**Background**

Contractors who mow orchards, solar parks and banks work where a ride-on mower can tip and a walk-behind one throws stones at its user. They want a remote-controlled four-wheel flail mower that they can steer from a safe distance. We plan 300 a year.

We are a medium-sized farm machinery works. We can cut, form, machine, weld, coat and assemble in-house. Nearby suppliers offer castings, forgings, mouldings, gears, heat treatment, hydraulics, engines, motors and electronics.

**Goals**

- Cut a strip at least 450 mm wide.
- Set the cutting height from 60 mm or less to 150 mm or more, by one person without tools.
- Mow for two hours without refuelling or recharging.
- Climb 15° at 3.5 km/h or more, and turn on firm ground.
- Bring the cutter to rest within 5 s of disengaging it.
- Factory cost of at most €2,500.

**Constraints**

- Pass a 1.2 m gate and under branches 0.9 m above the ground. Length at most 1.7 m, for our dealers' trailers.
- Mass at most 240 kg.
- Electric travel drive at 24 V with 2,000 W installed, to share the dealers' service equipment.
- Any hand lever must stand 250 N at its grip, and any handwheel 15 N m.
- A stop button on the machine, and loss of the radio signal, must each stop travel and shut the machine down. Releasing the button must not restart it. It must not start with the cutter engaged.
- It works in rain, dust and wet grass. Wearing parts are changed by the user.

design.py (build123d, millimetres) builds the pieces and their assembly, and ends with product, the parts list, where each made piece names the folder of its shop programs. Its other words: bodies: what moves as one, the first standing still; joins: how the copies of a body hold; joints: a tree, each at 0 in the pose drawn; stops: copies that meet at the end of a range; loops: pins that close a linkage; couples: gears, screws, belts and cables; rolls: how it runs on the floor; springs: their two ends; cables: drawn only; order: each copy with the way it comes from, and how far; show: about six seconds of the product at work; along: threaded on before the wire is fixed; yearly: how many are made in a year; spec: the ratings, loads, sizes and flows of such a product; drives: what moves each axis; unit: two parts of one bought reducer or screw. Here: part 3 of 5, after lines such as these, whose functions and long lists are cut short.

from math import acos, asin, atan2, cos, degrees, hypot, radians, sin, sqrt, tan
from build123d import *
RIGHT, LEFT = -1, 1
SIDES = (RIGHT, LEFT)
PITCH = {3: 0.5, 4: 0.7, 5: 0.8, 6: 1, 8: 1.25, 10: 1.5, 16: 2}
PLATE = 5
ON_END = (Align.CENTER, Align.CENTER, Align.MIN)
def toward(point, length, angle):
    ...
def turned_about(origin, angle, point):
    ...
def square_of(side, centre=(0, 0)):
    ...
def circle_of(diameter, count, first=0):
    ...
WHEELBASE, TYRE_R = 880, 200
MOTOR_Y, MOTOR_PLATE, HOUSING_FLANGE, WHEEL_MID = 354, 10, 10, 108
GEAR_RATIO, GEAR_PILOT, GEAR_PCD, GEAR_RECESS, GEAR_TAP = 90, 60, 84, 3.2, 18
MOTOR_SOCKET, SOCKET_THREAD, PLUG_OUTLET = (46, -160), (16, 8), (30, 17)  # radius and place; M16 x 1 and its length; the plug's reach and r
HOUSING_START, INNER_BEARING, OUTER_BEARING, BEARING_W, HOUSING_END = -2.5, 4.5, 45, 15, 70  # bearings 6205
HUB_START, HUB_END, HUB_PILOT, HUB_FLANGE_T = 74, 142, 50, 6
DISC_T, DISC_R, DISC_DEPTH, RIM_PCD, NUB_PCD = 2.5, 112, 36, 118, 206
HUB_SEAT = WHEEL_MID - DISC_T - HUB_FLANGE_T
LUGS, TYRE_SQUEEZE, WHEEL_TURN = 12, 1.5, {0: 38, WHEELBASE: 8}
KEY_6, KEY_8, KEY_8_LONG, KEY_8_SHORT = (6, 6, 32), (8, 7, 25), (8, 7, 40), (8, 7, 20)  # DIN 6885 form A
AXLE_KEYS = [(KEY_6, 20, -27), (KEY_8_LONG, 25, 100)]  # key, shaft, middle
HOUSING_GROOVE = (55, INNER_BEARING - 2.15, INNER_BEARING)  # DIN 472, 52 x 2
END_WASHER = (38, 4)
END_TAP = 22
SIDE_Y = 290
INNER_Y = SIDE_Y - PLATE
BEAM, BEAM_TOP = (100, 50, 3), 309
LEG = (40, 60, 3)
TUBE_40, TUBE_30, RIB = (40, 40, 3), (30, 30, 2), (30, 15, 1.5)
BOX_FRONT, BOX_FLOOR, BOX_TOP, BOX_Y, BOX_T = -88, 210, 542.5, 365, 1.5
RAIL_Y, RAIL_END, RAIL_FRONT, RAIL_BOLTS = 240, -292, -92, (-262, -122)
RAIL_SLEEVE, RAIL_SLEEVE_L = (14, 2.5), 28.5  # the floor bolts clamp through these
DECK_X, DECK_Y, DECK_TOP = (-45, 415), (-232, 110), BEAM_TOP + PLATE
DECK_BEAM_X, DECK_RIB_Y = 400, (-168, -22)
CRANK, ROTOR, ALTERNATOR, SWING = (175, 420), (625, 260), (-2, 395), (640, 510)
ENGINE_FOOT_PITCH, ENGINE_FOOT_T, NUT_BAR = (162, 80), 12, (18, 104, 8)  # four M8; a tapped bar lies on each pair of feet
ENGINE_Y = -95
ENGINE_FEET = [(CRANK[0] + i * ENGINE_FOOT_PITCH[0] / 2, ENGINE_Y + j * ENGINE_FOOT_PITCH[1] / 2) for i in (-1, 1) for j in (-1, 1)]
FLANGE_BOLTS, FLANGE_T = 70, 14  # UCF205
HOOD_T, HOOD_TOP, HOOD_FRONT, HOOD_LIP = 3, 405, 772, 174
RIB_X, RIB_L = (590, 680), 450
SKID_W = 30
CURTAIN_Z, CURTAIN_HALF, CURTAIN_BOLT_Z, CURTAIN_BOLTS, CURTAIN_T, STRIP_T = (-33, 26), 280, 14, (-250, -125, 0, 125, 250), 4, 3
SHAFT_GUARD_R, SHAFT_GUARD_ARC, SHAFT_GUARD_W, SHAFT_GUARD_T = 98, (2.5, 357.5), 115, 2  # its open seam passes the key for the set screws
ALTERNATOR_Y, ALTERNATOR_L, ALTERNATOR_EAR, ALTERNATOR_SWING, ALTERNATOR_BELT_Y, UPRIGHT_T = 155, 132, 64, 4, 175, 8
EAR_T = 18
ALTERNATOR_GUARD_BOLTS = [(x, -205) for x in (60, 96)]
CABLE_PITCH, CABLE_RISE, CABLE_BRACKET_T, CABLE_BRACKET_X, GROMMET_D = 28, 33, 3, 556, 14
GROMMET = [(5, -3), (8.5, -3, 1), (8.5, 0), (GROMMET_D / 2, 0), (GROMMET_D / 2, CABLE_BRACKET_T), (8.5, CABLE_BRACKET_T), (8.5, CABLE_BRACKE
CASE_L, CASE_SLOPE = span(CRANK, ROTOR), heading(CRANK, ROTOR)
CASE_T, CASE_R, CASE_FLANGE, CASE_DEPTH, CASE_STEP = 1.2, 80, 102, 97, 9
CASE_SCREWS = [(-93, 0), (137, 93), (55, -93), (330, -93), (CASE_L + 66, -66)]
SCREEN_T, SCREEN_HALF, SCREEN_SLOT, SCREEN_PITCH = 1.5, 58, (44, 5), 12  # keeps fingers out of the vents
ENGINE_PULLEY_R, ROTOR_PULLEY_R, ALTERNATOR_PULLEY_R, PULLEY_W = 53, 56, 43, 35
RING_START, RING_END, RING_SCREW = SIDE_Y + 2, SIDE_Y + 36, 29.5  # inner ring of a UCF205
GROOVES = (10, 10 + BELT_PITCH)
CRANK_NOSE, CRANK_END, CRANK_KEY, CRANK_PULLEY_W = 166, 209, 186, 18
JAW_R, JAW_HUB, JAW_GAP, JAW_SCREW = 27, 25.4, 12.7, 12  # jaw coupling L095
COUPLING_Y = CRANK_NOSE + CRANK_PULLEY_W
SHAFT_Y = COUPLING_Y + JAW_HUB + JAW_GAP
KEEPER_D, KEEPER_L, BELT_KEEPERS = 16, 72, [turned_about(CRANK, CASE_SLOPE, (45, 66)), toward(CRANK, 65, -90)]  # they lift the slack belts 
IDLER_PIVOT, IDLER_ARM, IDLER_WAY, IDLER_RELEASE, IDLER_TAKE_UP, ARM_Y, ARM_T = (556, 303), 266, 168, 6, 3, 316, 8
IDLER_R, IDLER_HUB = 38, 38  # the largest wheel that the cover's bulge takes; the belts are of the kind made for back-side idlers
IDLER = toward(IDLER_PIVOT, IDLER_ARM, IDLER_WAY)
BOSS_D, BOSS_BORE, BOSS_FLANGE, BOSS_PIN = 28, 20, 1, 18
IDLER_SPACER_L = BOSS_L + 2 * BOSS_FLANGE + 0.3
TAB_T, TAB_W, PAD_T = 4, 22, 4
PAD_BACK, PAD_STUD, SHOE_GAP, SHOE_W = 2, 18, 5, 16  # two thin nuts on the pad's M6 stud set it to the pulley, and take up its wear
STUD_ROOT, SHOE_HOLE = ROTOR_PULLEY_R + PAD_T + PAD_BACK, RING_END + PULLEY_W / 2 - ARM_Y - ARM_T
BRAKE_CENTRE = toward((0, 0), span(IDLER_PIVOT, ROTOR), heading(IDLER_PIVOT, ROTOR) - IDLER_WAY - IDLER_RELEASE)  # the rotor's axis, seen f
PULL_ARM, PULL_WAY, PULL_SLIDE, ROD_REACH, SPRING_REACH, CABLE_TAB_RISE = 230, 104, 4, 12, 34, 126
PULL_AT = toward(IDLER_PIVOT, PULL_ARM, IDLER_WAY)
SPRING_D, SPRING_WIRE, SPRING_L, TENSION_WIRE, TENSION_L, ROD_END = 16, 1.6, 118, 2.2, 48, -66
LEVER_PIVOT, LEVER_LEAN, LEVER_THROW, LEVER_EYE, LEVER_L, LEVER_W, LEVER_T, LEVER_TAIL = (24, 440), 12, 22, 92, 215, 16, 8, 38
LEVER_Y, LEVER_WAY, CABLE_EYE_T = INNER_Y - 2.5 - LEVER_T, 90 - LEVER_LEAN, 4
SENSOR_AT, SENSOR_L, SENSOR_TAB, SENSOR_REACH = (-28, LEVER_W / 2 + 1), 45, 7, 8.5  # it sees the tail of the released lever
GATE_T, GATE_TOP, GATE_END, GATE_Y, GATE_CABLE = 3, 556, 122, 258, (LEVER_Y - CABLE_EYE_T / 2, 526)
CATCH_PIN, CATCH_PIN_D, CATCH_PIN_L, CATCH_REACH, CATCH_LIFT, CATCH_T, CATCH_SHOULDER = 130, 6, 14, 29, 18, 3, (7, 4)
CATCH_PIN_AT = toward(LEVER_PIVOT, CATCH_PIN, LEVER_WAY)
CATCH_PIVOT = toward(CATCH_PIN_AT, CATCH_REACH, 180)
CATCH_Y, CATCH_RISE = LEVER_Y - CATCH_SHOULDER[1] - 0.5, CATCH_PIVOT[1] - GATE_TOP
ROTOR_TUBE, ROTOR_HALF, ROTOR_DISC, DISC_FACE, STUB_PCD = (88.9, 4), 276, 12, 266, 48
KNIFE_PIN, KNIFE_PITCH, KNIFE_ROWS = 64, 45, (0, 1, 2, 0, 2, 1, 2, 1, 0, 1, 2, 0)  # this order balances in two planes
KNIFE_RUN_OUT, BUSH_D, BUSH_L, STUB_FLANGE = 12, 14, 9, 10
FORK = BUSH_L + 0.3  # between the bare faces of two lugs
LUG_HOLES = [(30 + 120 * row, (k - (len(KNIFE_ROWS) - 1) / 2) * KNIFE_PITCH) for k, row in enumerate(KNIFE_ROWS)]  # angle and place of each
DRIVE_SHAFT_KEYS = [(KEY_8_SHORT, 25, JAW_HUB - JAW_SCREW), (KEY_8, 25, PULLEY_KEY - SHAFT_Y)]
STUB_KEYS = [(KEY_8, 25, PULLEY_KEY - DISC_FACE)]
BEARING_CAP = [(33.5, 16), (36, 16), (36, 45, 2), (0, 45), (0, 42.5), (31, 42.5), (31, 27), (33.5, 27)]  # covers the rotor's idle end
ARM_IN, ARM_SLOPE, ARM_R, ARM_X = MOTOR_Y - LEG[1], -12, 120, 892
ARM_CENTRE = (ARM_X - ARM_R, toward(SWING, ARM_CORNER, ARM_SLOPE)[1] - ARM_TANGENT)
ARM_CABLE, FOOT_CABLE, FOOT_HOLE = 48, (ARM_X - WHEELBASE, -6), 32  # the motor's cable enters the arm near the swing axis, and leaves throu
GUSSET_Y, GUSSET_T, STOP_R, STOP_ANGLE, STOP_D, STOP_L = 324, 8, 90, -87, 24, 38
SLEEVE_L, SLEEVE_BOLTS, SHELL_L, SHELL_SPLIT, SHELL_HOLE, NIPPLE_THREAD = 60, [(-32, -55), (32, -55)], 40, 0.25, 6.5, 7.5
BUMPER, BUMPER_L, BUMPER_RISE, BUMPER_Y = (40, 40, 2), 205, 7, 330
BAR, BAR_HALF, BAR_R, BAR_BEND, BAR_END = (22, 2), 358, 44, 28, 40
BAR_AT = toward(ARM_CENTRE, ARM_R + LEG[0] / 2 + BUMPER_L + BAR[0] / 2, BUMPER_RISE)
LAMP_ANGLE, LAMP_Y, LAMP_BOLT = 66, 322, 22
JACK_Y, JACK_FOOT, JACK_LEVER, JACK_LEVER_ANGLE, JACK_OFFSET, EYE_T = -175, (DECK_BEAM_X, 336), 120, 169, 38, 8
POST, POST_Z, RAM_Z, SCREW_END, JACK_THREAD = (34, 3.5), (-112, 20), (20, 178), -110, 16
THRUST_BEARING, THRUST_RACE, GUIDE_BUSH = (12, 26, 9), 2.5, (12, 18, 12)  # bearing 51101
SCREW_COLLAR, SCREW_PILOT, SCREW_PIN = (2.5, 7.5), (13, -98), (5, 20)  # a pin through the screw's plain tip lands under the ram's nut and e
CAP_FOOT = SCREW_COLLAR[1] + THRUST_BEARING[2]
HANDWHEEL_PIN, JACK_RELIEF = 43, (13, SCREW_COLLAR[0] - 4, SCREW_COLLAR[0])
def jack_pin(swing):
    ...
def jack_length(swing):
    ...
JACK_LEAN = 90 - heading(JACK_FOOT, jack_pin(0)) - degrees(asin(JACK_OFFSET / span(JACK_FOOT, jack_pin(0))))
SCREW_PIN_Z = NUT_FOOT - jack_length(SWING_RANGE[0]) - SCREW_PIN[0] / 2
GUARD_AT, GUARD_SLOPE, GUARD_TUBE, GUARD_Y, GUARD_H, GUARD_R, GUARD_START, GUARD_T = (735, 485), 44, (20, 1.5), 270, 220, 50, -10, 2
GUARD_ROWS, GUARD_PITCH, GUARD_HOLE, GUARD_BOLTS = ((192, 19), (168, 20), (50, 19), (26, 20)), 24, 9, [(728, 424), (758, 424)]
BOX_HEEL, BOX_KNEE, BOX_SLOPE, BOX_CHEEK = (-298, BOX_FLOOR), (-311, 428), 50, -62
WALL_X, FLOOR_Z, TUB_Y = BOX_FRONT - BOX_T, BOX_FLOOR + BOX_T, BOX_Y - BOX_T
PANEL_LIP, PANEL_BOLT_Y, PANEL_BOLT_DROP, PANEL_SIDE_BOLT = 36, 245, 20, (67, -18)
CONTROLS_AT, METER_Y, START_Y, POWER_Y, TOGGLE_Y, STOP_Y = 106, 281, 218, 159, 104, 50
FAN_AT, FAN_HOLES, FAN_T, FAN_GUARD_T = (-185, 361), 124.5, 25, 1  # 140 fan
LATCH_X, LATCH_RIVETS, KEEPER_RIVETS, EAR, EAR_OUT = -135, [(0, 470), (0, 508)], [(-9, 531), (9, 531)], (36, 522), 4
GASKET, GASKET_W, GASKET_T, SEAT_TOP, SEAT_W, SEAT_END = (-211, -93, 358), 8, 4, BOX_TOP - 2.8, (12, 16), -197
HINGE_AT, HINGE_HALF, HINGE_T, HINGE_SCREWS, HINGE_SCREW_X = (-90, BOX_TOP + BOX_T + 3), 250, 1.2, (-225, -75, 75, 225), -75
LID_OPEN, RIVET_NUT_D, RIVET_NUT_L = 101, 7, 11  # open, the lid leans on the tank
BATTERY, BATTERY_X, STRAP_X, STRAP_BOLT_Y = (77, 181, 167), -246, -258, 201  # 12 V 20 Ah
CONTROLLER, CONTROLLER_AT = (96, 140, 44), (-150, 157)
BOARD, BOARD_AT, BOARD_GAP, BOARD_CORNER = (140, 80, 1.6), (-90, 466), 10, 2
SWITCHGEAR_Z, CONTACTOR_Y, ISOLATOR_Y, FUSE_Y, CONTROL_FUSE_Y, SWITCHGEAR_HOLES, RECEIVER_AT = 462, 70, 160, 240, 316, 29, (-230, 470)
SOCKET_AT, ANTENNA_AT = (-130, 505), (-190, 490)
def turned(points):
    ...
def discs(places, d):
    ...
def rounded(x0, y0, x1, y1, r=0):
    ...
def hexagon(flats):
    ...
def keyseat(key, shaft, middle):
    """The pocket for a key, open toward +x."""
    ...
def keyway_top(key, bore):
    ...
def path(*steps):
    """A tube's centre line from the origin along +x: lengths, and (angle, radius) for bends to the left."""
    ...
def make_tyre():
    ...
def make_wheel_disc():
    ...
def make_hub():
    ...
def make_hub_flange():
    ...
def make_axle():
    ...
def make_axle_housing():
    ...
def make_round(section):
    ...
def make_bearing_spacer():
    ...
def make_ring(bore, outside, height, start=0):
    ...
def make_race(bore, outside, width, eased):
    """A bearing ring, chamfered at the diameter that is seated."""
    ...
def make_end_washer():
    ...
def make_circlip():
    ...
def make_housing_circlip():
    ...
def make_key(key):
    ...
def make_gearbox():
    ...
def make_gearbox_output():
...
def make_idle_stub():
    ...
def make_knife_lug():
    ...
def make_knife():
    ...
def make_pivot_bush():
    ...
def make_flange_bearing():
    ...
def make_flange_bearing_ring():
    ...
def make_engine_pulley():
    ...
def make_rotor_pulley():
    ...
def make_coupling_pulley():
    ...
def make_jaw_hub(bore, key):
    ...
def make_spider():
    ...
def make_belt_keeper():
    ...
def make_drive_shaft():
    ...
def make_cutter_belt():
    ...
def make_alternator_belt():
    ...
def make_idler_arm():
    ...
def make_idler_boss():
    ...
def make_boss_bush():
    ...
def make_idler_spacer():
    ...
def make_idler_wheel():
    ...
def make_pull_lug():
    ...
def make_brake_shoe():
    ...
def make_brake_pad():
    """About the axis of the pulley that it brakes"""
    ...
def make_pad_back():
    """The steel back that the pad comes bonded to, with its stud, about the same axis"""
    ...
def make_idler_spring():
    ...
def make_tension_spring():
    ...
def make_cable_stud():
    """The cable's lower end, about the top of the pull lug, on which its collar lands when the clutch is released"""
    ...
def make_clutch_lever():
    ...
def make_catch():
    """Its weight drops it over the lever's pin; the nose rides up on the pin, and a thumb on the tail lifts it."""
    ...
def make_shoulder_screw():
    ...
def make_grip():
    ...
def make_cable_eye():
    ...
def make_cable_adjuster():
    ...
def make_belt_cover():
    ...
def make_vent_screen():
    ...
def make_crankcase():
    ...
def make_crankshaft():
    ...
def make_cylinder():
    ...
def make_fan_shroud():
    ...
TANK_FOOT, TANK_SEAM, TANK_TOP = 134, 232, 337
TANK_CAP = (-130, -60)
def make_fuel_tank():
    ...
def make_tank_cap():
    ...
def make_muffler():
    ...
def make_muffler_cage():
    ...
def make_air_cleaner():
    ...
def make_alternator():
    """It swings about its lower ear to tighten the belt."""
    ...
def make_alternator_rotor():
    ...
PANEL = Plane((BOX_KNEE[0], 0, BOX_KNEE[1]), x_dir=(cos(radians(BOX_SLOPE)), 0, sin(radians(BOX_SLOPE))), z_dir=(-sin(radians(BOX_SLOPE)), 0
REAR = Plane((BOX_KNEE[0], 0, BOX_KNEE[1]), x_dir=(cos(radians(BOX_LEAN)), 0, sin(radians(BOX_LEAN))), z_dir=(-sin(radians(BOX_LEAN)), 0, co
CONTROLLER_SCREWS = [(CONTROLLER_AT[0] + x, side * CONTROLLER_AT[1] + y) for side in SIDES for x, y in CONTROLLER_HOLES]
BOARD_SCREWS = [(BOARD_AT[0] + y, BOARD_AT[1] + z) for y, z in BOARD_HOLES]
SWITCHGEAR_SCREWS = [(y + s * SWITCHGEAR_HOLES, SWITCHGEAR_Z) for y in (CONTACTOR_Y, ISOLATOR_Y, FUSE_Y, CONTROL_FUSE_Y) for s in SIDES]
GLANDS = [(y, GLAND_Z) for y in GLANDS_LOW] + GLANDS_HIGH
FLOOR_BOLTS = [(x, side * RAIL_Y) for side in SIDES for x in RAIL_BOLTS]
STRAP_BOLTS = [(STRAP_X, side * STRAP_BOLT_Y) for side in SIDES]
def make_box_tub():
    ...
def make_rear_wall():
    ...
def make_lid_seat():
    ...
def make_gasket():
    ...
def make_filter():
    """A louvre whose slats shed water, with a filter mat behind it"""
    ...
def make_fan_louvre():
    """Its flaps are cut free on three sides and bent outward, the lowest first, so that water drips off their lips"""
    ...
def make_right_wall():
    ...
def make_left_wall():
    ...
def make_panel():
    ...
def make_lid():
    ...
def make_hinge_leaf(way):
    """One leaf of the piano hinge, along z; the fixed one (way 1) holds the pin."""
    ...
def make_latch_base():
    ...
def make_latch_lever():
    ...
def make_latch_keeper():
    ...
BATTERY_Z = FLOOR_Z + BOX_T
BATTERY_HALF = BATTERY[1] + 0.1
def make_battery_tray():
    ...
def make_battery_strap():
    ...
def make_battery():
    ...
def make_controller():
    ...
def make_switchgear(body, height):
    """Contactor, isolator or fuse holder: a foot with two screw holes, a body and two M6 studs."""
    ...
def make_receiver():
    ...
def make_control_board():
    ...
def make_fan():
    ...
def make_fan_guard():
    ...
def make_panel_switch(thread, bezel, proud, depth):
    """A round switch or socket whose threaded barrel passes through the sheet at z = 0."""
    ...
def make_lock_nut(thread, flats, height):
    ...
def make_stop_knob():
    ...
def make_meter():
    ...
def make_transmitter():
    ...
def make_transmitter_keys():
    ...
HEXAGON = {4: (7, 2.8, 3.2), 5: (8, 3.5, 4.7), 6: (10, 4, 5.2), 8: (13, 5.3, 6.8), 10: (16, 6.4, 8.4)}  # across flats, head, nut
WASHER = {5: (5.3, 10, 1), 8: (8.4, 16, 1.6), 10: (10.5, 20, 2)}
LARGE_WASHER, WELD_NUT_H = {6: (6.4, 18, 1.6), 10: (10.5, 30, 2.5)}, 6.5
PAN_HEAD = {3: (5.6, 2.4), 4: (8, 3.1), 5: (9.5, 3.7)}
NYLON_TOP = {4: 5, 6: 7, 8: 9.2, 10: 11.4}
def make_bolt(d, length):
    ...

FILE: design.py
def make_cap_screw(length):
    with BuildPart() as part:
        revolve(turned([(0, -length), (4, -length, 0.6), (4, 0), (6.5, 0), (6.5, 8, 0.7), (0, 8)]), Axis.Z)
        extrude(Plane.XY.offset(8) * hexagon(6), -4.4, mode=Mode.SUBTRACT)
    return part.part


def make_set_screw():
    with BuildPart() as part:
        revolve(turned([(0, -6), (3, -6, 1), (3, 0, 0.5), (0, 0)]), Axis.Z)
        extrude(hexagon(3), -2, mode=Mode.SUBTRACT)
    return part.part


def make_pan_screw(d, length):
    head, height = PAN_HEAD[d]
    return make_round([(0, -length), (d / 2, -length), (d / 2, 0), (head / 2, 0), (head / 2, height, height / 2), (0, height)])


def make_nut(d, nylon=True):
    flats, _, height = HEXAGON[d]
    with BuildPart() as part:
        extrude(hexagon(flats), height)
        if nylon:
            Cylinder(flats * 0.45, NYLON_TOP[d], align=ON_END)
        Hole(d / 2)
    return part.part


def make_weld_nut():
    return make_lock_nut(8, 14, WELD_NUT_H)


def make_clinch_nut(d, shank, body, height):
    return make_round([(d / 2, -0.9), (shank / 2, -0.9), (shank / 2, 0), (body / 2, 0), (body / 2, height), (d / 2, height)])


def make_rivet_nut():
    return make_round([(2.5, -RIVET_NUT_L), (RIVET_NUT_D / 2, -RIVET_NUT_L), (RIVET_NUT_D / 2, 0), (5, 0), (5, 1), (2.8, 1), (2.8, -4), (2.5, -4)])


def make_rivet():
    return make_round([(0, -4.8), (2.6, -4.8, 1.2), (2.6, -3), (1.5, -3), (1.5, 0), (2.6, 0), (2.6, 1.8, 1.2), (0, 1.8)])


def make_gland():
    with BuildPart() as part:
        revolve(turned([(5, -8), (8, -8), (8, 5.5), (10.6, 5.5), (10.6, 25, 3), (5, 25)]), Axis.Z)
        extrude(Face(hexagon(19).outer_wire(), [Wire.make_circle(6)]), 3.5)
    return part.part


# ================================================================ places
def outward(side, y, at=(0, 0), turn=0):
    """At the point (x, z) of the side view, y from the middle, with z pointing outward."""
    return Pos(at[0], side * y, at[1]) * Rot(-90 * side, 0, 0) * Rot(0, 0, turn)


def inward(side, y, at=(0, 0), turn=0):
    return outward(-side, -y, at, turn)


def upright(side, y, t, at=(0, 0), turn=0):
    """A piece drawn in the side view, t thick, whose inner face lies y from the middle."""
    return outward(RIGHT, y if side == RIGHT else -y - t, at, turn)


def leaning(at, way):
    """On the inner face of the right side plate, with y pointing inward and z at this angle of the side view."""
    return Pos(at[0], -INNER_Y, at[1]) * Rot(0, 90 - way, 0)


def lift(z):
    return Pos(0, 0, z)


def key_place(key, shaft, middle):
    return keyseat(key, shaft, middle).location


def tube_end(steps):
    line = path(*steps)
    return Plane(line @ 1, x_dir=(0, 0, 1), z_dir=line % 1).location


def standing(x, y, z):
    return Pos(x, y, z) * Rot(90, 0, 0) * Rot(0, 0, 90)


FLIP = Rot(180, 0, 0)
WHEELS = [(x, side) for x in (0, WHEELBASE) for side in SIDES]
CORNERS = [outward(side, MOTOR_Y, (x, TYRE_R)) for x, side in WHEELS]
SPINS = [outward(side, MOTOR_Y, (x, TYRE_R), WHEEL_TURN[x]) for x, side in WHEELS]
MOTORS = [outward(side, MOTOR_Y, (x, TYRE_R), -90 * side * (x > 0)) for x, side in WHEELS]  # the sockets face forward at the rear, and up at the front
PLUGS = [motor * Pos(MOTOR_SOCKET[0], 0, MOTOR_SOCKET[1]) * Rot(0, 90, 0) * Rot(0, 0, 180 * (x > 0)) for motor, (x, _) in zip(MOTORS, WHEELS)]
STATIONS = [outward(RIGHT, y, ROTOR, angle) * Pos(KNIFE_PIN, 0, 0) for angle, y in LUG_HOLES]
HEADS_IN = [station * FLIP if y > 0 else station for station, (_, y) in zip(STATIONS, LUG_HOLES)]  # each knife bolt draws out toward the middle
JACK = Pos(JACK_FOOT[0], JACK_Y, JACK_FOOT[1]) * Rot(0, JACK_LEAN, 0)
POST_AT = JACK * lift(jack_length(0))
PINS = [*HEADS_IN, outward(RIGHT, -JACK_Y, jack_pin(0)), outward(RIGHT, -JACK_Y, JACK_FOOT)]
FLANGE_UNITS = [outward(RIGHT, SIDE_Y, ROTOR), outward(LEFT, SIDE_Y, ROTOR), outward(RIGHT, SIDE_Y, CRANK), inward(RIGHT, INNER_Y, CRANK, -90)]
RINGS = [place * lift(RING_START - SIDE_Y) for place in FLANGE_UNITS]
STUBS = [outward(side, DISC_FACE, ROTOR) for side in SIDES]
SHAFT = outward(RIGHT, SHAFT_Y, CRANK)
CASE = outward(RIGHT, SIDE_Y, CRANK, CASE_SLOPE)
ENGINE = Pos(CRANK[0], 0, CRANK[1])
GUARD = Pos(GUARD_AT[0], 0, GUARD_AT[1]) * Rot(0, -GUARD_SLOPE, 0)
BAR_WAY = path(*PUSH_BAR[:2]) @ 1
BAR_PLACE = Plane((BAR_AT[0], -BAR_HALF, BAR_AT[1]), x_dir=(0, 1, 0), z_dir=(1, 0, 0)).location * Rot(0, 0, -BAR_BEND) * Pos(-BAR_WAY)
LAMP_FOOT = toward(ARM_CENTRE, ARM_R + LEG[0] / 2, LAMP_ANGLE)
LAMP_AT = toward(LAMP_FOOT, LAMP_BOLT, LAMP_ANGLE)
LAMP = Pos(LAMP_AT[0], -LAMP_Y, LAMP_AT[1]) * Rot(0, 90, 0) * Rot(0, 0, 90)
LEVER_EYE_AT = toward(LEVER_PIVOT, LEVER_EYE, LEVER_WAY)
CABLE_EYE = inward(RIGHT, LEVER_Y, LEVER_EYE_AT)
SENSOR = leaning(turned_about(LEVER_PIVOT, LEVER_WAY - LEVER_THROW, SENSOR_AT), LEVER_WAY - LEVER_THROW + 90)
SENSOR_AXIS = SENSOR * Pos(0, SENSOR_REACH)
ARM = outward(RIGHT, ARM_Y, IDLER_PIVOT, IDLER_WAY)
PAD = ARM * Pos(*BRAKE_CENTRE, RING_END - ARM_Y)
SHOE = ARM * Pos(BRAKE_CENTRE[0] + STUD_ROOT + SHOE_GAP, BRAKE_CENTRE[1], ARM_T) * Plane.YZ.location
PULL = leaning(PULL_AT, PULL_WAY) * lift(PLATE / 2)  # on top of the pull lug
ROD, RETURN = PULL * Pos(0, ROD_REACH), PULL * Pos(0, SPRING_REACH, -PLATE - SPRING_L)

ADJUSTERS = [Pos(GATE_END, -GATE_CABLE[0], GATE_CABLE[1]) * Rot(0, 90, 0), ROD * lift(CABLE_TAB_RISE)]
FOOT_CAPS = [upright(side, ARM_IN, CABLE_BRACKET_T, (WHEELBASE, BEAM_TOP - BEAM[1] / 2)) for side in SIDES]
ARM_HOLES = [outward(side, ARM_IN, toward(SWING, ARM_CABLE, ARM_SLOPE)) for side in SIDES]
CABLE_BRACKETS = [Plane.YZ.offset(x - CABLE_BRACKET_T / 2).location * Pos(0, z) * Rot(0, 0, turn) for x, z, turn in ((DECK_BEAM_X, BEAM_TOP - TUBE_40[1], 180), (CABLE_BRACKET_X, HOOD_TOP, 0))]
JAW_HUBS = [outward(RIGHT, COUPLING_Y, CRANK), inward(RIGHT, SHAFT_Y + JAW_HUB, CRANK)]
JAW_KEYS = [(20, KEY_6), (25, KEY_8_SHORT)]
STOP_AT = toward(SWING, STOP_R, STOP_ANGLE)
BRACKET_BOLTS = [(side, turned_about(SWING, 0, p)) for side in SIDES for p in SLEEVE_BOLTS] + [(side, p) for side in SIDES for p in GUARD_BOLTS]
PANEL_BOLTS = [*[REAR.location * Pos(-PANEL_BOLT_DROP, side * PANEL_BOLT_Y) for side in SIDES],
               *[outward(side, BOX_Y, turned_about(BOX_KNEE, BOX_SLOPE, PANEL_SIDE_BOLT)) for side in SIDES]]
BATTERIES = [Pos(BATTERY_X, side * (BATTERY_HALF - BATTERY[1] / 2), BATTERY_Z) for side in SIDES]
TRANSMITTER = Pos(-140, 172, BOX_TOP + BOX_T) * Rot(0, 0, -58)
HINGE = outward(RIGHT, 0, HINGE_AT)
LATCH = outward(RIGHT, BOX_Y, (LATCH_X, 0))


def on_wall(y, z):
    """On the inner face of the box's front wall, with z pointing into the box."""
    return Plane((WALL_X, y, z), x_dir=(0, -1, 0), z_dir=(-1, 0, 0)).location


def on_panel(y):
    return PANEL.location * Pos(CONTROLS_AT, y)


def copies(piece, places):
    return [place * piece for place in places]


def around(places, spots, z=0):
    return [place * Pos(*spot, z) for place in places for spot in spots]


def raised(places, z):
    return [place * lift(z) for place in places]


if __name__ == "__main__":
    stack, rail_seat = FORK / 2 + PLATE, BOX_FLOOR - TUBE_30[2] - RAIL_SLEEVE_L
    lever_bush, boss_end = INNER_Y - WASHER[10][2] - BUSH_L, SIDE_Y + IDLER_SPACER_L
    rod_seat = ROD * lift(-PLATE - TENSION_L)
    shaft_ends = [*raised(SPINS, HUB_END), outward(RIGHT, RING_END + PULLEY_W, ROTOR), outward(RIGHT, RING_END + PULLEY_W, CRANK)]
    bearings = [corner * lift(z) for corner in CORNERS for z in (INNER_BEARING, OUTER_BEARING)]
    walls = [wall.location for wall in HOOD_WALLS]
    curtain = around(walls, CURTAIN_HOLES, CURTAIN_T + STRIP_T)
    assembly = Compound(children=[
        outward(RIGHT, -MOTOR_Y, (0, BEAM_TOP - BEAM[1] / 2)) * make_rear_beam(),  # Rear beam-1
        upright(RIGHT, INNER_Y, PLATE) * make_right_side_plate(),  # Right side plate-1
        upright(LEFT, INNER_Y, PLATE) * make_left_side_plate(),  # Left side plate-1
        outward(RIGHT, -INNER_Y, (DECK_BEAM_X, BEAM_TOP - TUBE_40[1] / 2)) * make_deck_beam(),  # Deck beam-1
        *copies(make_deck_rib(), [Pos(BEAM[0] / 2, y, BEAM_TOP - TUBE_30[1] / 2) * Rot(0, 90, 0) for y in DECK_RIB_Y]),  # Deck rib
        lift(BEAM_TOP) * make_deck(),  # Deck-1
        Pos() * make_hood(),  # Hood-1
        *copies(make_hood_rib(), [outward(RIGHT, -RIB_L / 2, (x, HOOD_TOP + RIB[1] / 2)) for x in RIB_X]),  # Hood rib
        *copies(make_skid(), [Pos(0, side * (INNER_Y - 3 + SKID_W / 2), 0) for side in SIDES]),  # Skid
        *copies(make_rear_leg(), [standing(0, side * (SIDE_Y + LEG[1] / 2), BEAM_TOP) for side in SIDES]),  # Rear leg
        *copies(make_leg_cap(), [standing(0, side * (SIDE_Y + LEG[1] / 2), BEAM_TOP) * tube_end(REAR_LEG) * Rot(0, 0, 90) for side in SIDES]),  # Leg cap
        outward(RIGHT, -SIDE_Y, (BOX_FRONT + TUBE_40[0] / 2, BOX_TOP - TUBE_40[1] / 2)) * make_top_tube(),  # Top tube-1
        *copies(make_rear_motor_plate(), [upright(side, MOTOR_Y, MOTOR_PLATE, (0, TYRE_R)) for side in SIDES]),  # Rear motor plate
        outward(RIGHT, -MOTOR_Y, (RAIL_FRONT + TUBE_30[0] / 2, BOX_FLOOR - TUBE_30[1] / 2)) * make_rail_tube(),  # Rail tube-1
        *copies(make_rail(), [Pos(RAIL_END, side * RAIL_Y, BOX_FLOOR - TUBE_30[1] / 2) * Rot(0, 90, 0) * Rot(0, 0, 90) for side in SIDES]),  # Rail
        *copies(make_rail_sleeve(), [Pos(*p, rail_seat) for p in FLOOR_BOLTS]),  # Rail sleeve
        upright(RIGHT, ALTERNATOR_Y, UPRIGHT_T, ALTERNATOR) * make_alternator_upright(),  # Alternator upright-1
        *copies(make_jack_lug(), [outward(RIGHT, -JACK_Y + y, JACK_FOOT) for y in (FORK / 2, -stack)]),  # Jack lug
        outward(RIGHT, INNER_Y - SHAFT_GUARD_W, CRANK) * make_shaft_guard(),  # Shaft guard-1
        Pos() * make_alternator_guard(),  # Alternator guard-1
        *copies(make_bolt(6, 12), [Pos(*p, DECK_TOP + SHAFT_GUARD_T) for p in ALTERNATOR_GUARD_BOLTS]),  # Guard bolt
        *copies(make_cable_bracket(), CABLE_BRACKETS),  # Cable bracket
        *copies(make_round(GROMMET), around(CABLE_BRACKETS, [(side * CABLE_PITCH, CABLE_RISE) for side in SIDES]) + around(CABLE_BRACKETS[:1], [(0, CABLE_RISE)]) + ARM_HOLES + around(FOOT_CAPS, [FOOT_CABLE])),  # Grommet
        Pos() * make_gate(),  # Gate-1
        PULL * lift(CABLE_TAB_RISE - TAB_T) * make_cable_tab(),  # Cable tab-1
        PULL * lift(-PLATE - SPRING_L - TAB_T) * make_spring_tab(),  # Spring tab-1
        SENSOR * lift(SENSOR_TAB) * make_sensor_tab(),  # Sensor tab-1
        outward(RIGHT, CATCH_Y - TAB_T, (CATCH_PIVOT[0], GATE_TOP)) * make_catch_tab(),  # Catch tab-1
        *copies(make_curtain(), walls),  # Curtain
        *copies(make_curtain_strip(), around(walls, [(0, CURTAIN_BOLT_Z)], CURTAIN_T)),  # Curtain strip
        *copies(make_bolt(6, 20), curtain),  # Curtain bolt
        *copies(make_nut(6), [place * lift(-STRIP_T - CURTAIN_T - HOOD_T) * FLIP for place in curtain]),  # Curtain nut

        outward(RIGHT, 0, SWING) * make_cross_tube(),  # Cross tube-1
        *copies(make_jack_lever(), [outward(RIGHT, -JACK_Y + y, SWING, JACK_LEVER_ANGLE) for y in (FORK / 2, -stack)]),  # Jack lever
        *copies(make_arm_head(), [upright(side, ARM_IN, LEG[1], SWING, ARM_SLOPE) for side in SIDES]),  # Arm head
        standing(ARM_X, RIGHT * (ARM_IN + LEG[1] / 2), BEAM_TOP) * make_front_arm(),  # Front arm-1
        standing(ARM_X, LEFT * (ARM_IN + LEG[1] / 2), BEAM_TOP) * make_left_front_arm(),  # Left front arm-1
        *copies(make_arm_foot(), [upright(side, ARM_IN, LEG[1], (WHEELBASE, BEAM_TOP - BEAM[1] / 2)) for side in SIDES]),  # Arm foot
        *copies(make_foot_cap(), FOOT_CAPS),  # Foot cap
        *copies(make_front_motor_plate(), [upright(side, MOTOR_Y, MOTOR_PLATE, (WHEELBASE, TYRE_R)) for side in SIDES]),  # Front motor plate
        *copies(make_gusset(), [upright(side, GUSSET_Y, GUSSET_T, SWING, ARM_SLOPE) for side in SIDES]),  # Gusset
        *copies(make_bumper_tube(), [Pos(ARM_CENTRE[0], side * BUMPER_Y, ARM_CENTRE[1]) * Rot(0, 90 - BUMPER_RISE, 0) * lift(ARM_R + LEG[0] / 2) for side in SIDES]),  # Bumper tube
        BAR_PLACE * make_push_bar(),  # Push bar-1
        *copies(make_ball_knob(), [BAR_PLACE * Rot(0, -90, 0) * lift(-2), BAR_PLACE * tube_end(PUSH_BAR) * lift(-2)]),  # Ball knob
        outward(RIGHT, LAMP_Y - PLATE, LAMP_FOOT, LAMP_ANGLE - 90) * make_lamp_tab(),  # Lamp tab-1
        LAMP * make_lamp(),  # Lamp-1
        LAMP * Pos(0, 42, 0) * make_lamp_lens(),  # Lamp lens-1
        outward(RIGHT, LAMP_Y + 12, LAMP_AT) * make_bolt(8, 30),  # Lamp bolt-1
        inward(RIGHT, LAMP_Y - PLATE, LAMP_AT) * make_nut(8),  # Lamp nut-1
        *copies(make_sleeve(), [outward(side, SIDE_Y - SLEEVE_L, SWING, 90 + 90 * side) for side in SIDES]),  # Sleeve
        *copies(make_sleeve_flange(), [upright(side, INNER_Y - PLATE, PLATE, SWING) for side in SIDES]),  # Sleeve flange
        *copies(make_sleeve_bush(), [outward(side, SIDE_Y, SWING, 90 + 90 * side + turn) for side in SIDES for turn in (0, 180)]),  # Sleeve bush
        *copies(make_grease_nipple(), [Pos(SWING[0], side * (SIDE_Y - SLEEVE_L / 2), SWING[1] + 25) for side in SIDES]),  # Grease nipple
        *copies(make_bolt(8, 20), [inward(side, INNER_Y - PLATE, p) for side, p in BRACKET_BOLTS]),  # Bracket bolt
        *copies(make_weld_nut(), [outward(side, SIDE_Y, p) for side, p in BRACKET_BOLTS]),  # Bracket nut
        *copies(make_stop_pin(), [outward(side, GUSSET_Y - STOP_L, STOP_AT) for side in SIDES]),  # Stop pin
        *copies(make_ring(*WASHER[10]), [outward(side, GUSSET_Y + GUSSET_T, STOP_AT) for side in SIDES]),  # Stop washer
        *copies(make_bolt(10, 25), [outward(side, GUSSET_Y + GUSSET_T + WASHER[10][2], STOP_AT) for side in SIDES]),  # Stop bolt
        GUARD * Pos(GUARD_START, -GUARD_Y) * make_guard_rim(),  # Guard rim-1
        GUARD * lift(-GUARD_T / 2) * make_guard_plate(),  # Guard plate-1
        *copies(make_guard_foot(), [upright(side, INNER_Y - PLATE, PLATE) for side in SIDES]),  # Guard foot

        POST_AT * lift(POST_Z[0]) * make_post(),  # Post-1
        POST_AT * make_post_cap(),  # Post cap-1
        outward(RIGHT, -JACK_Y - EYE_T / 2, jack_pin(0), -JACK_LEAN) * make_post_eye(),  # Post eye-1
        POST_AT * make_ring(GUIDE_BUSH[0] + 0.02, GUIDE_BUSH[1] + 0.04, GUIDE_BUSH[2], CAP_FOOT + 1),  # Guide bush-1
        POST_AT * make_thrust_race(THRUST_BEARING[2] - THRUST_RACE, THRUST_RACE, THRUST_BEARING[0] + 0.2),  # Thrust race-1
        POST_AT * make_thrust_race(0, THRUST_BEARING[2] - THRUST_RACE, THRUST_BEARING[0]),  # Thrust balls-1
        POST_AT * make_jack_screw(),  # Jack screw-1
        POST_AT * Pos(0, SCREW_PIN[1] / 2, SCREW_PIN_Z) * Rot(90, 0, 0) * make_screw_pin(),  # Screw pin-1
        POST_AT * make_handwheel(),  # Handwheel-1
        POST_AT * Pos(0, 14, HANDWHEEL_PIN) * Rot(90, 0, 0) * make_round([(1.2, 0), (2, 0, 0.4), (2, 28, 0.4), (1.2, 28)]),  # Handwheel pin-1
        JACK * make_ram(),  # Ram-1
        outward(RIGHT, -JACK_Y - EYE_T / 2, JACK_FOOT, 270 - JACK_LEAN) * make_ram_eye(),  # Ram eye-1

        outward(RIGHT, 0, ROTOR) * make_rotor_tube(),  # Rotor tube-1
        *copies(make_rotor_disc(), STUBS),  # Rotor disc
        STUBS[0] * make_drive_stub(),  # Drive stub-1
        STUBS[1] * make_idle_stub(),  # Idle stub-1
        *copies(make_cap_screw(20), around(STUBS, circle_of(STUB_PCD, 4, 45), STUB_FLANGE)),  # Stub screw
        *copies(make_knife_lug(), [station * lift(z) for station in STATIONS for z in (FORK / 2, -stack)]),  # Knife lug
        *copies(make_knife(), [station * way * lift(0.15) for station in STATIONS for way in (Pos(), FLIP)]),  # Knife
        *copies(make_pivot_bush(), [*raised(PINS, -BUSH_L / 2), outward(RIGHT, lever_bush, LEVER_PIVOT)]),  # Pivot bush
        *copies(make_bolt(10, 35), raised(PINS, stack)),  # Pivot bolt
        *copies(make_nut(10), [pin * lift(-stack) * FLIP for pin in PINS]),  # Pivot nut
        *copies(make_flange_bearing(), FLANGE_UNITS),  # Flange bearing
        *copies(make_flange_bearing_ring(), RINGS),  # Flange bearing ring
        *copies(make_set_screw(), [*[ring * Pos(0, 18.49, RING_SCREW) * Rot(-90, 0, 0) for ring in RINGS], *[hub * Pos(keyway_top(key, bore) + 5.7, 0, JAW_SCREW) * Rot(0, 90, 0) for hub, (bore, key) in zip(JAW_HUBS, JAW_KEYS)]]),  # Set screw
        *copies(make_bolt(10, 35), [place * FLIP for place in around(FLANGE_UNITS[:2], square_of(FLANGE_BOLTS), -PLATE)]),  # Flange bolt
        *copies(make_bolt(10, 50), around(FLANGE_UNITS[3:], square_of(FLANGE_BOLTS), FLANGE_T)),  # Through bolt
        *copies(make_nut(10), around(FLANGE_UNITS[:3], square_of(FLANGE_BOLTS), FLANGE_T)),  # Flange nut
        outward(LEFT, SIDE_Y, ROTOR) * make_round(BEARING_CAP),  # Bearing cap-1

        ENGINE * make_crankcase(),  # Crankcase-1
        outward(RIGHT, 0, CRANK) * make_crankshaft(),  # Crankshaft-1
        ENGINE * make_cylinder(),  # Cylinder-1
        outward(LEFT, 0, CRANK) * make_fan_shroud(),  # Fan shroud-1
        ENGINE * make_fuel_tank(),  # Fuel tank-1
        ENGINE * Pos(*TANK_CAP, TANK_TOP) * make_tank_cap(),  # Tank cap-1
        ENGINE * make_muffler(),  # Muffler-1
        ENGINE * make_muffler_cage(),  # Muffler cage-1
        ENGINE * make_air_cleaner(),  # Air cleaner-1
        *copies(make_bolt(8, 30), [Pos(x, y, BEAM_TOP) * FLIP for x, y in ENGINE_FEET]),  # Engine bolt
        *copies(make_nut_bar(), [Pos(x, ENGINE_Y, DECK_TOP + ENGINE_FOOT_T) for x, _ in ENGINE_FEET[::2]]),  # Nut bar
        outward(RIGHT, CRANK_NOSE, CRANK) * make_coupling_pulley(),  # Coupling pulley-1
        JAW_HUBS[0] * make_jaw_hub(*JAW_KEYS[0]),  # Engine jaw-1
        JAW_HUBS[0] * lift(JAW_HUB) * make_spider(),  # Spider-1
        JAW_HUBS[1] * make_jaw_hub(*JAW_KEYS[1]),  # Shaft jaw-1
        SHAFT * key_place(*DRIVE_SHAFT_KEYS[0]) * make_key(KEY_8_SHORT),  # Coupling key-1
        SHAFT * make_drive_shaft(),  # Drive shaft-1
        outward(RIGHT, RING_END, CRANK) * make_engine_pulley(),  # Engine pulley-1
        outward(RIGHT, RING_END, ROTOR) * make_rotor_pulley(),  # Rotor pulley-1
        *copies(make_cutter_belt(), [outward(RIGHT, RING_END + middle) for middle in GROOVES]),  # Cutter belt
        outward(RIGHT, ALTERNATOR_Y, ALTERNATOR) * make_alternator(),  # Alternator-1
        outward(RIGHT, ALTERNATOR_Y, ALTERNATOR) * make_alternator_rotor(),  # Alternator rotor-1
        *copies(make_ring(*WASHER[8]), [inward(RIGHT, ALTERNATOR_Y - EAR_T, toward(ALTERNATOR, side * ALTERNATOR_EAR, 90)) for side in SIDES]),  # Alternator washer
        *copies(make_bolt(8, 30), [inward(RIGHT, ALTERNATOR_Y - EAR_T - WASHER[8][2], toward(ALTERNATOR, side * ALTERNATOR_EAR, 90)) for side in SIDES]),  # Alternator bolt
        outward(RIGHT, ALTERNATOR_BELT_Y) * make_alternator_belt(),  # Alternator belt-1
        CASE * make_belt_cover(),  # Belt cover-1
        CASE * lift(CASE_DEPTH - 2 - CASE_T - SCREEN_T) * make_vent_screen(),  # Vent screen-1
        *copies(make_ring(*WASHER[5]), around([CASE], CASE_SCREWS, CASE_T)),  # Cover washer
        *copies(make_bolt(5, 8), around([CASE], CASE_SCREWS, CASE_T + WASHER[5][2])),  # Cover bolt
        *copies(make_belt_keeper(), [inward(RIGHT, SIDE_Y + KEEPER_L, p) for p in BELT_KEEPERS]),  # Belt keeper
        *copies(make_bolt(10, 20), [inward(RIGHT, INNER_Y, p) for p in BELT_KEEPERS]),  # Keeper bolt

        ARM * make_idler_arm(),  # Idler arm-1
        outward(RIGHT, SIDE_Y + BOSS_FLANGE, IDLER_PIVOT) * make_idler_boss(),  # Idler boss-1
        *copies(make_boss_bush(), [inward(RIGHT, SIDE_Y + BOSS_FLANGE, IDLER_PIVOT), outward(RIGHT, ARM_Y + ARM_T, IDLER_PIVOT)]),  # Boss bush
        PULL * Pos(0, INNER_Y - ARM_Y, -PLATE) * make_pull_lug(),  # Pull lug-1
        SHOE * make_brake_shoe(),  # Brake shoe-1
        PAD * make_brake_pad(),  # Brake pad-1
        PAD * make_pad_back(),  # Pad back-1
        *copies(make_lock_nut(6, 10, 3), [SHOE * Pos(0, SHOE_HOLE) * FLIP, SHOE * Pos(0, SHOE_HOLE, TAB_T)]),  # Pad nut
        outward(RIGHT, SIDE_Y, IDLER_PIVOT) * make_idler_spacer(),  # Idler spacer-1
        inward(RIGHT, INNER_Y, IDLER_PIVOT) * make_bolt(10, 60),  # Idler arm bolt-1
        outward(RIGHT, boss_end, IDLER_PIVOT) * make_ring(*LARGE_WASHER[10]),  # Idler arm washer-1
        outward(RIGHT, boss_end + LARGE_WASHER[10][2], IDLER_PIVOT) * make_nut(10),  # Idler arm nut-1
        outward(RIGHT, ARM_Y + ARM_T, IDLER) * make_ring(10, 17, IDLER_HUB),  # Idler hub-1
        outward(RIGHT, ARM_Y + ARM_T, IDLER) * make_idler_wheel(),  # Idler wheel-1
        outward(RIGHT, ARM_Y + ARM_T + IDLER_HUB, IDLER) * make_bolt(10, 60),  # Idler bolt-1
        inward(RIGHT, ARM_Y, IDLER) * make_nut(10),  # Idler nut-1
        RETURN * make_idler_spring(),  # Idler spring-1
        ROD * make_cable_stud(),  # Cable stud-1
        rod_seat * make_tension_spring(),  # Tension spring-1
        rod_seat * FLIP * make_ring(*LARGE_WASHER[6]),  # Stud washer-1
        rod_seat * FLIP * lift(LARGE_WASHER[6][2]) * make_nut(6),  # Stud nut-1
        outward(RIGHT, LEVER_Y, LEVER_PIVOT, LEVER_WAY) * make_clutch_lever(),  # Clutch lever-1
        outward(RIGHT, LEVER_Y + LEVER_T / 2, LEVER_PIVOT, LEVER_WAY) * make_grip(),  # Grip-1
        *copies(make_ring(*WASHER[10]), [inward(RIGHT, y, LEVER_PIVOT) for y in (INNER_Y, lever_bush)]),  # Lever washer
        outward(RIGHT, SIDE_Y, LEVER_PIVOT) * make_bolt(10, 35),  # Lever bolt-1
        inward(RIGHT, lever_bush - WASHER[10][2], LEVER_PIVOT) * make_nut(10),  # Lever nut-1
        inward(RIGHT, LEVER_Y + LEVER_T, CATCH_PIN_AT) * make_round([(0, 0), (CATCH_PIN_D / 2, 0, 0.4), (CATCH_PIN_D / 2, CATCH_PIN_L, 0.4), (0, CATCH_PIN_L)]),  # Catch pin-1
        outward(RIGHT, CATCH_Y + 0.5, CATCH_PIVOT) * make_catch(),  # Catch-1
        outward(RIGHT, CATCH_Y, CATCH_PIVOT) * make_shoulder_screw(),  # Catch screw-1
        SENSOR_AXIS * make_round([(0, 0), (4, 0, 0.5), (4, SENSOR_L, 0.5), (0, SENSOR_L)]),  # Clutch sensor-1
        *copies(make_lock_nut(8, 13, 4), [SENSOR_AXIS * lift(SENSOR_TAB) * FLIP, SENSOR_AXIS * lift(SENSOR_TAB + TAB_T)]),  # Sensor nut
        CABLE_EYE * make_cable_eye(),  # Cable eye-1
        outward(RIGHT, LEVER_Y + LEVER_T, LEVER_EYE_AT) * make_bolt(6, 20),  # Eye bolt-1
        CABLE_EYE * lift(CABLE_EYE_T) * make_nut(6),  # Eye nut-1
        *copies(make_cable_adjuster(), ADJUSTERS),  # Cable adjuster
        *copies(make_nut(6, False), [*ADJUSTERS, *[place * lift(-t) * FLIP for place, t in zip(ADJUSTERS, (GATE_T, TAB_T))]]),  # Adjuster nut

        *copies(make_gearbox(), CORNERS),  # Gearbox
        *copies(make_gearbox_output(), SPINS),  # Gearbox output
        *copies(make_motor_stator(), MOTORS),  # Motor stator
        *copies(make_motor_rotor(), CORNERS),  # Motor rotor
        *copies(make_motor_brake(), MOTORS),  # Motor brake
        *copies(make_motor_plug(), PLUGS),  # Motor plug
        *copies(make_axle_housing(), CORNERS),  # Axle housing
        *copies(make_cap_screw(35), around(CORNERS, circle_of(GEAR_PCD, 4, 45), MOTOR_PLATE + HOUSING_FLANGE)),  # Housing screw
        *copies(make_race(34.2, 52, BEARING_W, 52), bearings),  # Bearing outer ring
        *copies(make_race(25, 33.6, BEARING_W, 25), bearings),  # Bearing inner ring
        *copies(make_bearing_spacer(), raised(CORNERS, INNER_BEARING + BEARING_W)),  # Bearing spacer
        *copies(make_housing_circlip(), raised(CORNERS, HOUSING_GROOVE[1])),  # Housing circlip
        *copies(make_round([(16, 0), (18, 0), (18, 5), (21.5, 5), (21.5, 0), (23.6, 0), (23.6, 7), (16, 7)]), raised(CORNERS, HOUSING_END - 7)),  # Lip seal
        *copies(make_axle(), SPINS),  # Axle
        *copies(make_circlip(), raised(SPINS, INNER_BEARING - 1.2)),  # Circlip
        *copies(make_key(KEY_6), [*[spin * key_place(*AXLE_KEYS[0]) for spin in SPINS], outward(RIGHT, 0, CRANK) * key_place(KEY_6, 20, CRANK_KEY)]),  # Small key
        *copies(make_key(KEY_8_LONG), [spin * key_place(*AXLE_KEYS[1]) for spin in SPINS]),  # Hub key
        *copies(make_key(KEY_8), [STUBS[0] * key_place(*STUB_KEYS[0]), SHAFT * key_place(*DRIVE_SHAFT_KEYS[1])]),  # Pulley key
        *copies(make_hub(), SPINS),  # Hub

        *copies(make_hub_flange(), raised(SPINS, HUB_SEAT)),  # Hub flange
        *copies(make_wheel_disc(), [spin * lift(WHEEL_MID) * way for spin in SPINS for way in (FLIP, Pos())]),  # Wheel disc
        *copies(make_tyre(), [spin * lift(WHEEL_MID) * (Pos() if side == RIGHT else FLIP) for spin, (_, side) in zip(SPINS, WHEELS)]),  # Tyre
        *copies(make_bolt(8, 25), [place * FLIP for place in around(SPINS, circle_of(RIM_PCD, 6), HUB_SEAT)]),  # Rim bolt
        *copies(make_ring(*WASHER[8]), around(SPINS, circle_of(RIM_PCD, 6), WHEEL_MID + DISC_T)),  # Rim washer
        *copies(make_nut(8), around(SPINS, circle_of(RIM_PCD, 6), WHEEL_MID + DISC_T + WASHER[8][2])),  # Rim nut
        *copies(make_end_washer(), shaft_ends),  # End washer
        *copies(make_bolt(10, 25), raised(shaft_ends, END_WASHER[1])),  # End bolt

        Pos() * make_box_tub(),  # Box tub-1
        Pos() * make_rear_wall(),  # Rear wall-1
        upright(RIGHT, TUB_Y, BOX_T) * make_right_wall(),  # Right wall-1
        upright(LEFT, TUB_Y, BOX_T) * make_left_wall(),  # Left wall-1
        Pos() * make_panel(),  # Panel-1
        lift(SEAT_TOP - BOX_T) * make_lid_seat(),  # Lid seat-1
        Pos() * make_lid(),  # Lid-1
        lift(BOX_TOP - GASKET_T) * make_gasket(),  # Gasket-1
        outward(LEFT, BOX_Y, FAN_AT, 180) * make_filter(),  # Filter-1
        HINGE * make_hinge_leaf(1),  # Hinge leaf-1
        HINGE * make_hinge_leaf(-1),  # Lid leaf-1
        *copies(make_rivet_nut(), [Pos(HINGE_SCREW_X, y, BOX_TOP) for y in HINGE_SCREWS]),  # Rivet nut
        *copies(make_pan_screw(5, 12), [Pos(HINGE_SCREW_X, y, BOX_TOP + BOX_T + HINGE_T) for y in HINGE_SCREWS]),  # Hinge screw
        *copies(make_ring(*WASHER[8]), [Pos(*p, FLOOR_Z) for p in FLOOR_BOLTS]),  # Floor washer
        *copies(make_bolt(8, 45), [Pos(*p, FLOOR_Z + WASHER[8][2]) for p in FLOOR_BOLTS]),  # Floor bolt
        *copies(make_nut(8), [Pos(*p, rail_seat) * FLIP for p in FLOOR_BOLTS]),  # Floor nut
        *copies(make_ring(*WASHER[8]), PANEL_BOLTS),  # Panel washer
        *copies(make_bolt(8, 16), raised(PANEL_BOLTS, WASHER[8][2])),  # Panel bolt
        *copies(make_weld_nut(), [place * lift(-2 * BOX_T) * FLIP for place in PANEL_BOLTS]),  # Panel nut
        LATCH * make_latch_base(),  # Latch base-1
        LATCH * make_latch_lever(),  # Latch lever-1
        LATCH * lift(EAR_OUT) * make_latch_keeper(),  # Latch keeper-1
        *copies(make_rivet(), around([LATCH], LATCH_RIVETS, 1.5) + around([LATCH], KEEPER_RIVETS, EAR_OUT + 1.5)),  # Latch rivet
        Pos(BATTERY_X, 0, FLOOR_Z) * make_battery_tray(),  # Battery tray-1
        *copies(make_battery(), BATTERIES),  # Battery
        Pos(STRAP_X, 0, FLOOR_Z) * make_battery_strap(),  # Battery strap-1
        *copies(make_bolt(6, 10), [Pos(*p, FLOOR_Z + BOX_T) for p in STRAP_BOLTS]),  # Strap bolt
        *copies(make_clinch_nut(6, 8.7, 11, 4), [Pos(*p, BOX_FLOOR) * FLIP for p in STRAP_BOLTS]),  # Strap nut
        *copies(make_controller(), [Pos(CONTROLLER_AT[0], side * CONTROLLER_AT[1], FLOOR_Z) for side in SIDES]),  # Motor controller
        on_wall(CONTACTOR_Y, SWITCHGEAR_Z) * make_switchgear(discs([(0, 0)], 44), 52),  # Contactor-1
        on_wall(ISOLATOR_Y, SWITCHGEAR_Z) * make_switchgear(rounded(-22, -24, 22, 24, 4), 38),  # Isolator-1
        on_wall(FUSE_Y, SWITCHGEAR_Z) * make_switchgear(rounded(-22, -13, 22, 13, 3), 24),  # Fuse holder-1
        on_wall(CONTROL_FUSE_Y, SWITCHGEAR_Z) * make_switchgear(rounded(-22, -10, 22, 10, 3), 24),  # Control fuse-1
        *copies(make_pan_screw(4, 8), [*[Pos(*p, FLOOR_Z + 3) for p in CONTROLLER_SCREWS], *[on_wall(*p) * lift(4) for p in SWITCHGEAR_SCREWS]]),  # Unit screw
        *copies(make_clinch_nut(4, 5.4, 7.9, 2), [*[Pos(*p, BOX_FLOOR) * FLIP for p in CONTROLLER_SCREWS], *[on_wall(*p) * lift(-BOX_T) * FLIP for p in SWITCHGEAR_SCREWS]]),  # Unit nut
        *copies(make_ring(3, 4.2, BOARD_GAP), [on_wall(*p) * lift(-BOX_T) for p in BOARD_SCREWS]),  # Standoff
        on_wall(*BOARD_AT) * lift(BOARD_GAP - BOX_T) * make_control_board(),  # Control board-1
        *copies(make_pan_screw(3, 6), [on_wall(*p) * lift(BOARD_GAP - BOX_T + BOARD[2]) for p in BOARD_SCREWS]),  # Board screw
        on_wall(*RECEIVER_AT) * make_receiver(),  # Receiver-1
        *copies(make_gland(), [on_wall(*p) * lift(-BOX_T) * FLIP for p in GLANDS]),  # Gland
        *copies(make_lock_nut(16, 22, 5), [on_wall(*p) for p in GLANDS]),  # Gland nut
        inward(RIGHT, TUB_Y - FAN_GUARD_T, FAN_AT) * make_fan(),  # Fan-1
        outward(RIGHT, BOX_Y, FAN_AT) * make_fan_louvre(),  # Fan louvre-1
        *copies(make_fan_guard(), [inward(RIGHT, y, FAN_AT) for y in (TUB_Y, TUB_Y - FAN_GUARD_T - FAN_T)]),  # Fan guard
        *copies(make_pan_screw(4, 40), [outward(RIGHT, BOX_Y + BOX_T, p) for p in square_of(FAN_HOLES, FAN_AT)]),  # Fan screw
        *copies(make_nut(4), [inward(RIGHT, TUB_Y - FAN_T - 2 * FAN_GUARD_T, p) for p in square_of(FAN_HOLES, FAN_AT)]),  # Fan nut
        on_panel(METER_Y) * make_meter(),  # Battery meter-1
        on_panel(START_Y) * make_panel_switch(19, 26, 3, 32),  # Start button-1
        on_panel(POWER_Y) * make_panel_switch(22, 29, 2.4, 34),  # Power button-1
        on_panel(TOGGLE_Y) * make_panel_switch(12, 16, 7, 24),  # Lamp switch-1
        on_panel(STOP_Y) * make_panel_switch(22, 50, 6, 44),  # Stop switch-1
        on_panel(STOP_Y) * make_stop_knob(),  # Stop knob-1
        outward(LEFT, BOX_Y, SOCKET_AT) * make_panel_switch(19, 26, 9, 24),  # Charging socket-1
        outward(LEFT, BOX_Y, ANTENNA_AT) * make_panel_switch(12, 46, 15, 18),  # Antenna-1
        *copies(make_lock_nut(22, 26, 4), [on_panel(y) * lift(-BOX_T) * FLIP for y in (POWER_Y, STOP_Y)]),  # Switch nut M22
        *copies(make_lock_nut(19, 23, 3), [on_panel(START_Y) * lift(-BOX_T) * FLIP, inward(LEFT, TUB_Y, SOCKET_AT)]),  # Switch nut M19
        *copies(make_lock_nut(12, 15, 3), [on_panel(TOGGLE_Y) * lift(-BOX_T) * FLIP, inward(LEFT, TUB_Y, ANTENNA_AT)]),  # Switch nut M12
        TRANSMITTER * make_transmitter(),  # Transmitter-1
        TRANSMITTER * make_transmitter_keys(),  # Transmitter keys-1
    ])

# ================================================================ product
UP, DOWN, FORE, AFT = [0, 0, 1], [0, 0, -1], [1, 0, 0], [-1, 0, 0]
TO_RIGHT, TO_LEFT = [0, RIGHT, 0], [0, LEFT, 0]
JACK_WAY = [sin(radians(JACK_LEAN)), 0, cos(radians(JACK_LEAN))]
WHEEL_NAMES = ["rear right wheel", "rear left wheel", "front right wheel", "front left wheel"]
BLACK, PURPLE, BLUE, ZINC = "#2b2a31 paint", "#55526a paint", "#0a7cec paint", "zinc steel"
S235, S355, DC01, C45 = "mild steel S235", "structural steel S355", "steel DC01", "steel C45"
KNIFE_STEEL, STAINLESS, BRONZE, RUBBER = "alloy steel 42CrMo4", "stainless steel 304", "phosphor bronze", "rubber NR"


def named(piece, first, last=None):
    return [f"{piece}-{k}" for k in range(first, (last or first) + 1)]


def nth(piece, k, count=1):
    """The copies that belong to the k-th of several like units."""
    return named(piece, k * count + 1, (k + 1) * count)


def ones(*pieces):
    return [f"{piece}-1" for piece in pieces]


def across(side):
    return [0, side, 0]


def back(way):
    return [-v for v in way]


def spot(place, *point):
    return [round(v, 3) for v in (place * Pos(*point)).position]


def way_of(place, *way):
    return [round(v, 5) for v in (place * Pos(*way)).position - place.position]


def side_point(at, y=0):
    return [at[0], y, at[1]]


def put(names, way, travel):
    return {"put": [names] if isinstance(names, str) else names, "from": way, "travel": travel}


def steer(names, *moves):
    return {"put": [names] if isinstance(names, str) else names, "path": [list(move) for move in moves]}


def group(name, first, *steps):
    return {"group": name, "steps": [{"put": [first] if isinstance(first, str) else first}, *steps]}


def thread(male, d, start, end, pitch=None):
    return {"male": male, "d": d, "pitch": pitch or PITCH[d], "from": list(start), "to": list(end)}


def made(material, finish, *names):
    return {name: {"folder": name.lower().replace(" ", "_"), "material": material, "finish": finish} for name in names}


def standard(size, *names):
    return {name: {"bought": size} for name in names}


def unit(title, **parts):
    """A bought unit: its parts with finish, material, grams and threads."""
    return {name.replace("_", " "): {"bought": title, "finish": part[0], "material": part[1], "grams": part[2], **({"threads": part[3]} if len(part) > 3 else {})} for name, part in parts.items()}


def barrel(d):
    return [thread(True, d, (0, 0, 0), (0, 0, -14), 1)]


def end_thread(section):
    return [thread(False, 10, (0, 0, section[-1][1]), (0, 0, section[-1][1] - END_TAP))]


pieces = {
    **made(S235, BLACK, "Rear beam", "Right side plate", "Left side plate", "Deck beam", "Deck rib", "Deck", "Hood rib", "Rear leg", "Leg cap", "Top tube", "Rail tube", "Rail", "Rail sleeve",
           "Alternator upright", "Alternator guard", "Jack lug", "Shaft guard", "Gate", "Cable tab", "Spring tab", "Sensor tab", "Catch tab", "Cable bracket", "Curtain strip", "Jack lever", "Arm head",
           "Front arm", "Left front arm", "Arm foot", "Foot cap", "Bumper tube", "Push bar", "Lamp tab", "Sleeve flange", "Guard rim", "Guard foot", "Post eye", "Knife lug", "Idler arm", "Pull lug", "Brake shoe"),
    **made(S355, BLACK, "Rear motor plate", "Front motor plate", "Gusset", "Skid", "Cross tube", "Sleeve", "Post", "Post cap", "Rotor tube", "Rotor disc", "Axle housing", "Idler boss"),
    **made(S235, PURPLE, "Hood"),
    **made(S235, "#8a87a3 paint", "Guard plate"),
    **made(DC01, PURPLE, "Box tub", "Rear wall", "Right wall", "Left wall", "Panel", "Lid", "Lid seat", "Battery tray", "Fan louvre"),
    **made(DC01, "#3f3c4d paint", "Belt cover"),
    **made(DC01, "black paint", "Vent screen"),
    **made(DC01, BLUE, "Wheel disc"),
    **made(DC01, ZINC, "Battery strap"),
    **made(S235, ZINC, "Ram eye", "Nut bar"),
    **made(S235, "blackened steel", "Hub flange"), **made(S355, "blackened steel", "Hub"),
    **made(S235, "brass", "End washer"),  # yellow-passivated zinc
    **made(S355, ZINC, "Ram", "Bearing spacer", "Clutch lever", "Catch"),
    **made(C45, ZINC, "Jack screw", "Pivot bush", "Idler spacer", "Belt keeper"),
    **made(C45, "blackened steel", "Stop pin", "Axle", "Drive stub", "Idle stub", "Drive shaft", "Coupling pulley", "Engine pulley", "Rotor pulley"),
    **made(KNIFE_STEEL, "blackened steel", "Knife"),
    **made(STAINLESS, "steel", "Idler spring", "Tension spring"),
    **made(BRONZE, "bronze", "Sleeve bush"),
    **made(RUBBER, "black rubber", "Curtain"),
    **made("FR4", "green plastic", "Control board"),
    # Bolts have a nylon-insert nut; screws in tapped holes and weld nuts are set with thread-locking compound, which is not listed
    **standard("ISO4017 M5x8", "Cover bolt"), **standard("ISO4017 M6x10", "Strap bolt"), **standard("ISO4017 M6x12", "Guard bolt"), **standard("ISO4017 M6x20", "Curtain bolt", "Eye bolt"),
    **standard("ISO4017 M8x16", "Panel bolt"), **standard("ISO4017 M8x20", "Bracket bolt"), **standard("ISO4017 M8x25", "Rim bolt"),
    **standard("ISO4017 M8x30", "Lamp bolt", "Engine bolt", "Alternator bolt"), **standard("ISO4017 M8x45", "Floor bolt"),
    **standard("ISO4017 M10x20", "Keeper bolt"), **standard("ISO4017 M10x25", "Stop bolt", "End bolt"), **standard("ISO4017 M10x35", "Pivot bolt", "Flange bolt", "Lever bolt"),
    **standard("ISO4017 M10x50", "Through bolt"), **standard("ISO4017 M10x60", "Idler bolt", "Idler arm bolt"), **standard("ISO4762 M8x20", "Stub screw"), **standard("ISO4762 M8x35", "Housing screw"),
    **standard("ISO7045 M3x6", "Board screw"), **standard("ISO7045 M4x8", "Unit screw"), **standard("ISO7045 M4x40", "Fan screw"), **standard("ISO7045 M5x12", "Hinge screw"),
    **standard("ISO10511 M4", "Fan nut"), **standard("ISO7040 M6", "Curtain nut", "Eye nut", "Stud nut"), **standard("ISO4032 M6", "Adjuster nut"), **standard("ISO4035 M6", "Pad nut"), **standard("ISO4035 M8x1", "Sensor nut"),
    **standard("ISO7040 M8", "Lamp nut", "Rim nut", "Floor nut"), **standard("ISO2338 6x14", "Catch pin"),
    **standard("ISO7040 M10", "Pivot nut", "Flange nut", "Idler arm nut", "Idler nut", "Lever nut"),
    **standard("ISO7089 M5", "Cover washer"), **standard("ISO7089 M8", "Panel washer", "Floor washer", "Rim washer", "Alternator washer"), **standard("ISO7089 M10", "Stop washer", "Lever washer"),
    **standard("CLINCH M6", "Strap nut"), **standard("CLINCH M4", "Unit nut"), **standard("STANDOFF M3x10", "Standoff"), **standard("RIVET 3x3", "Latch rivet"),
    **standard("GLAND M16", "Gland"), **standard("ISO4026 M6x6", "Set screw"),
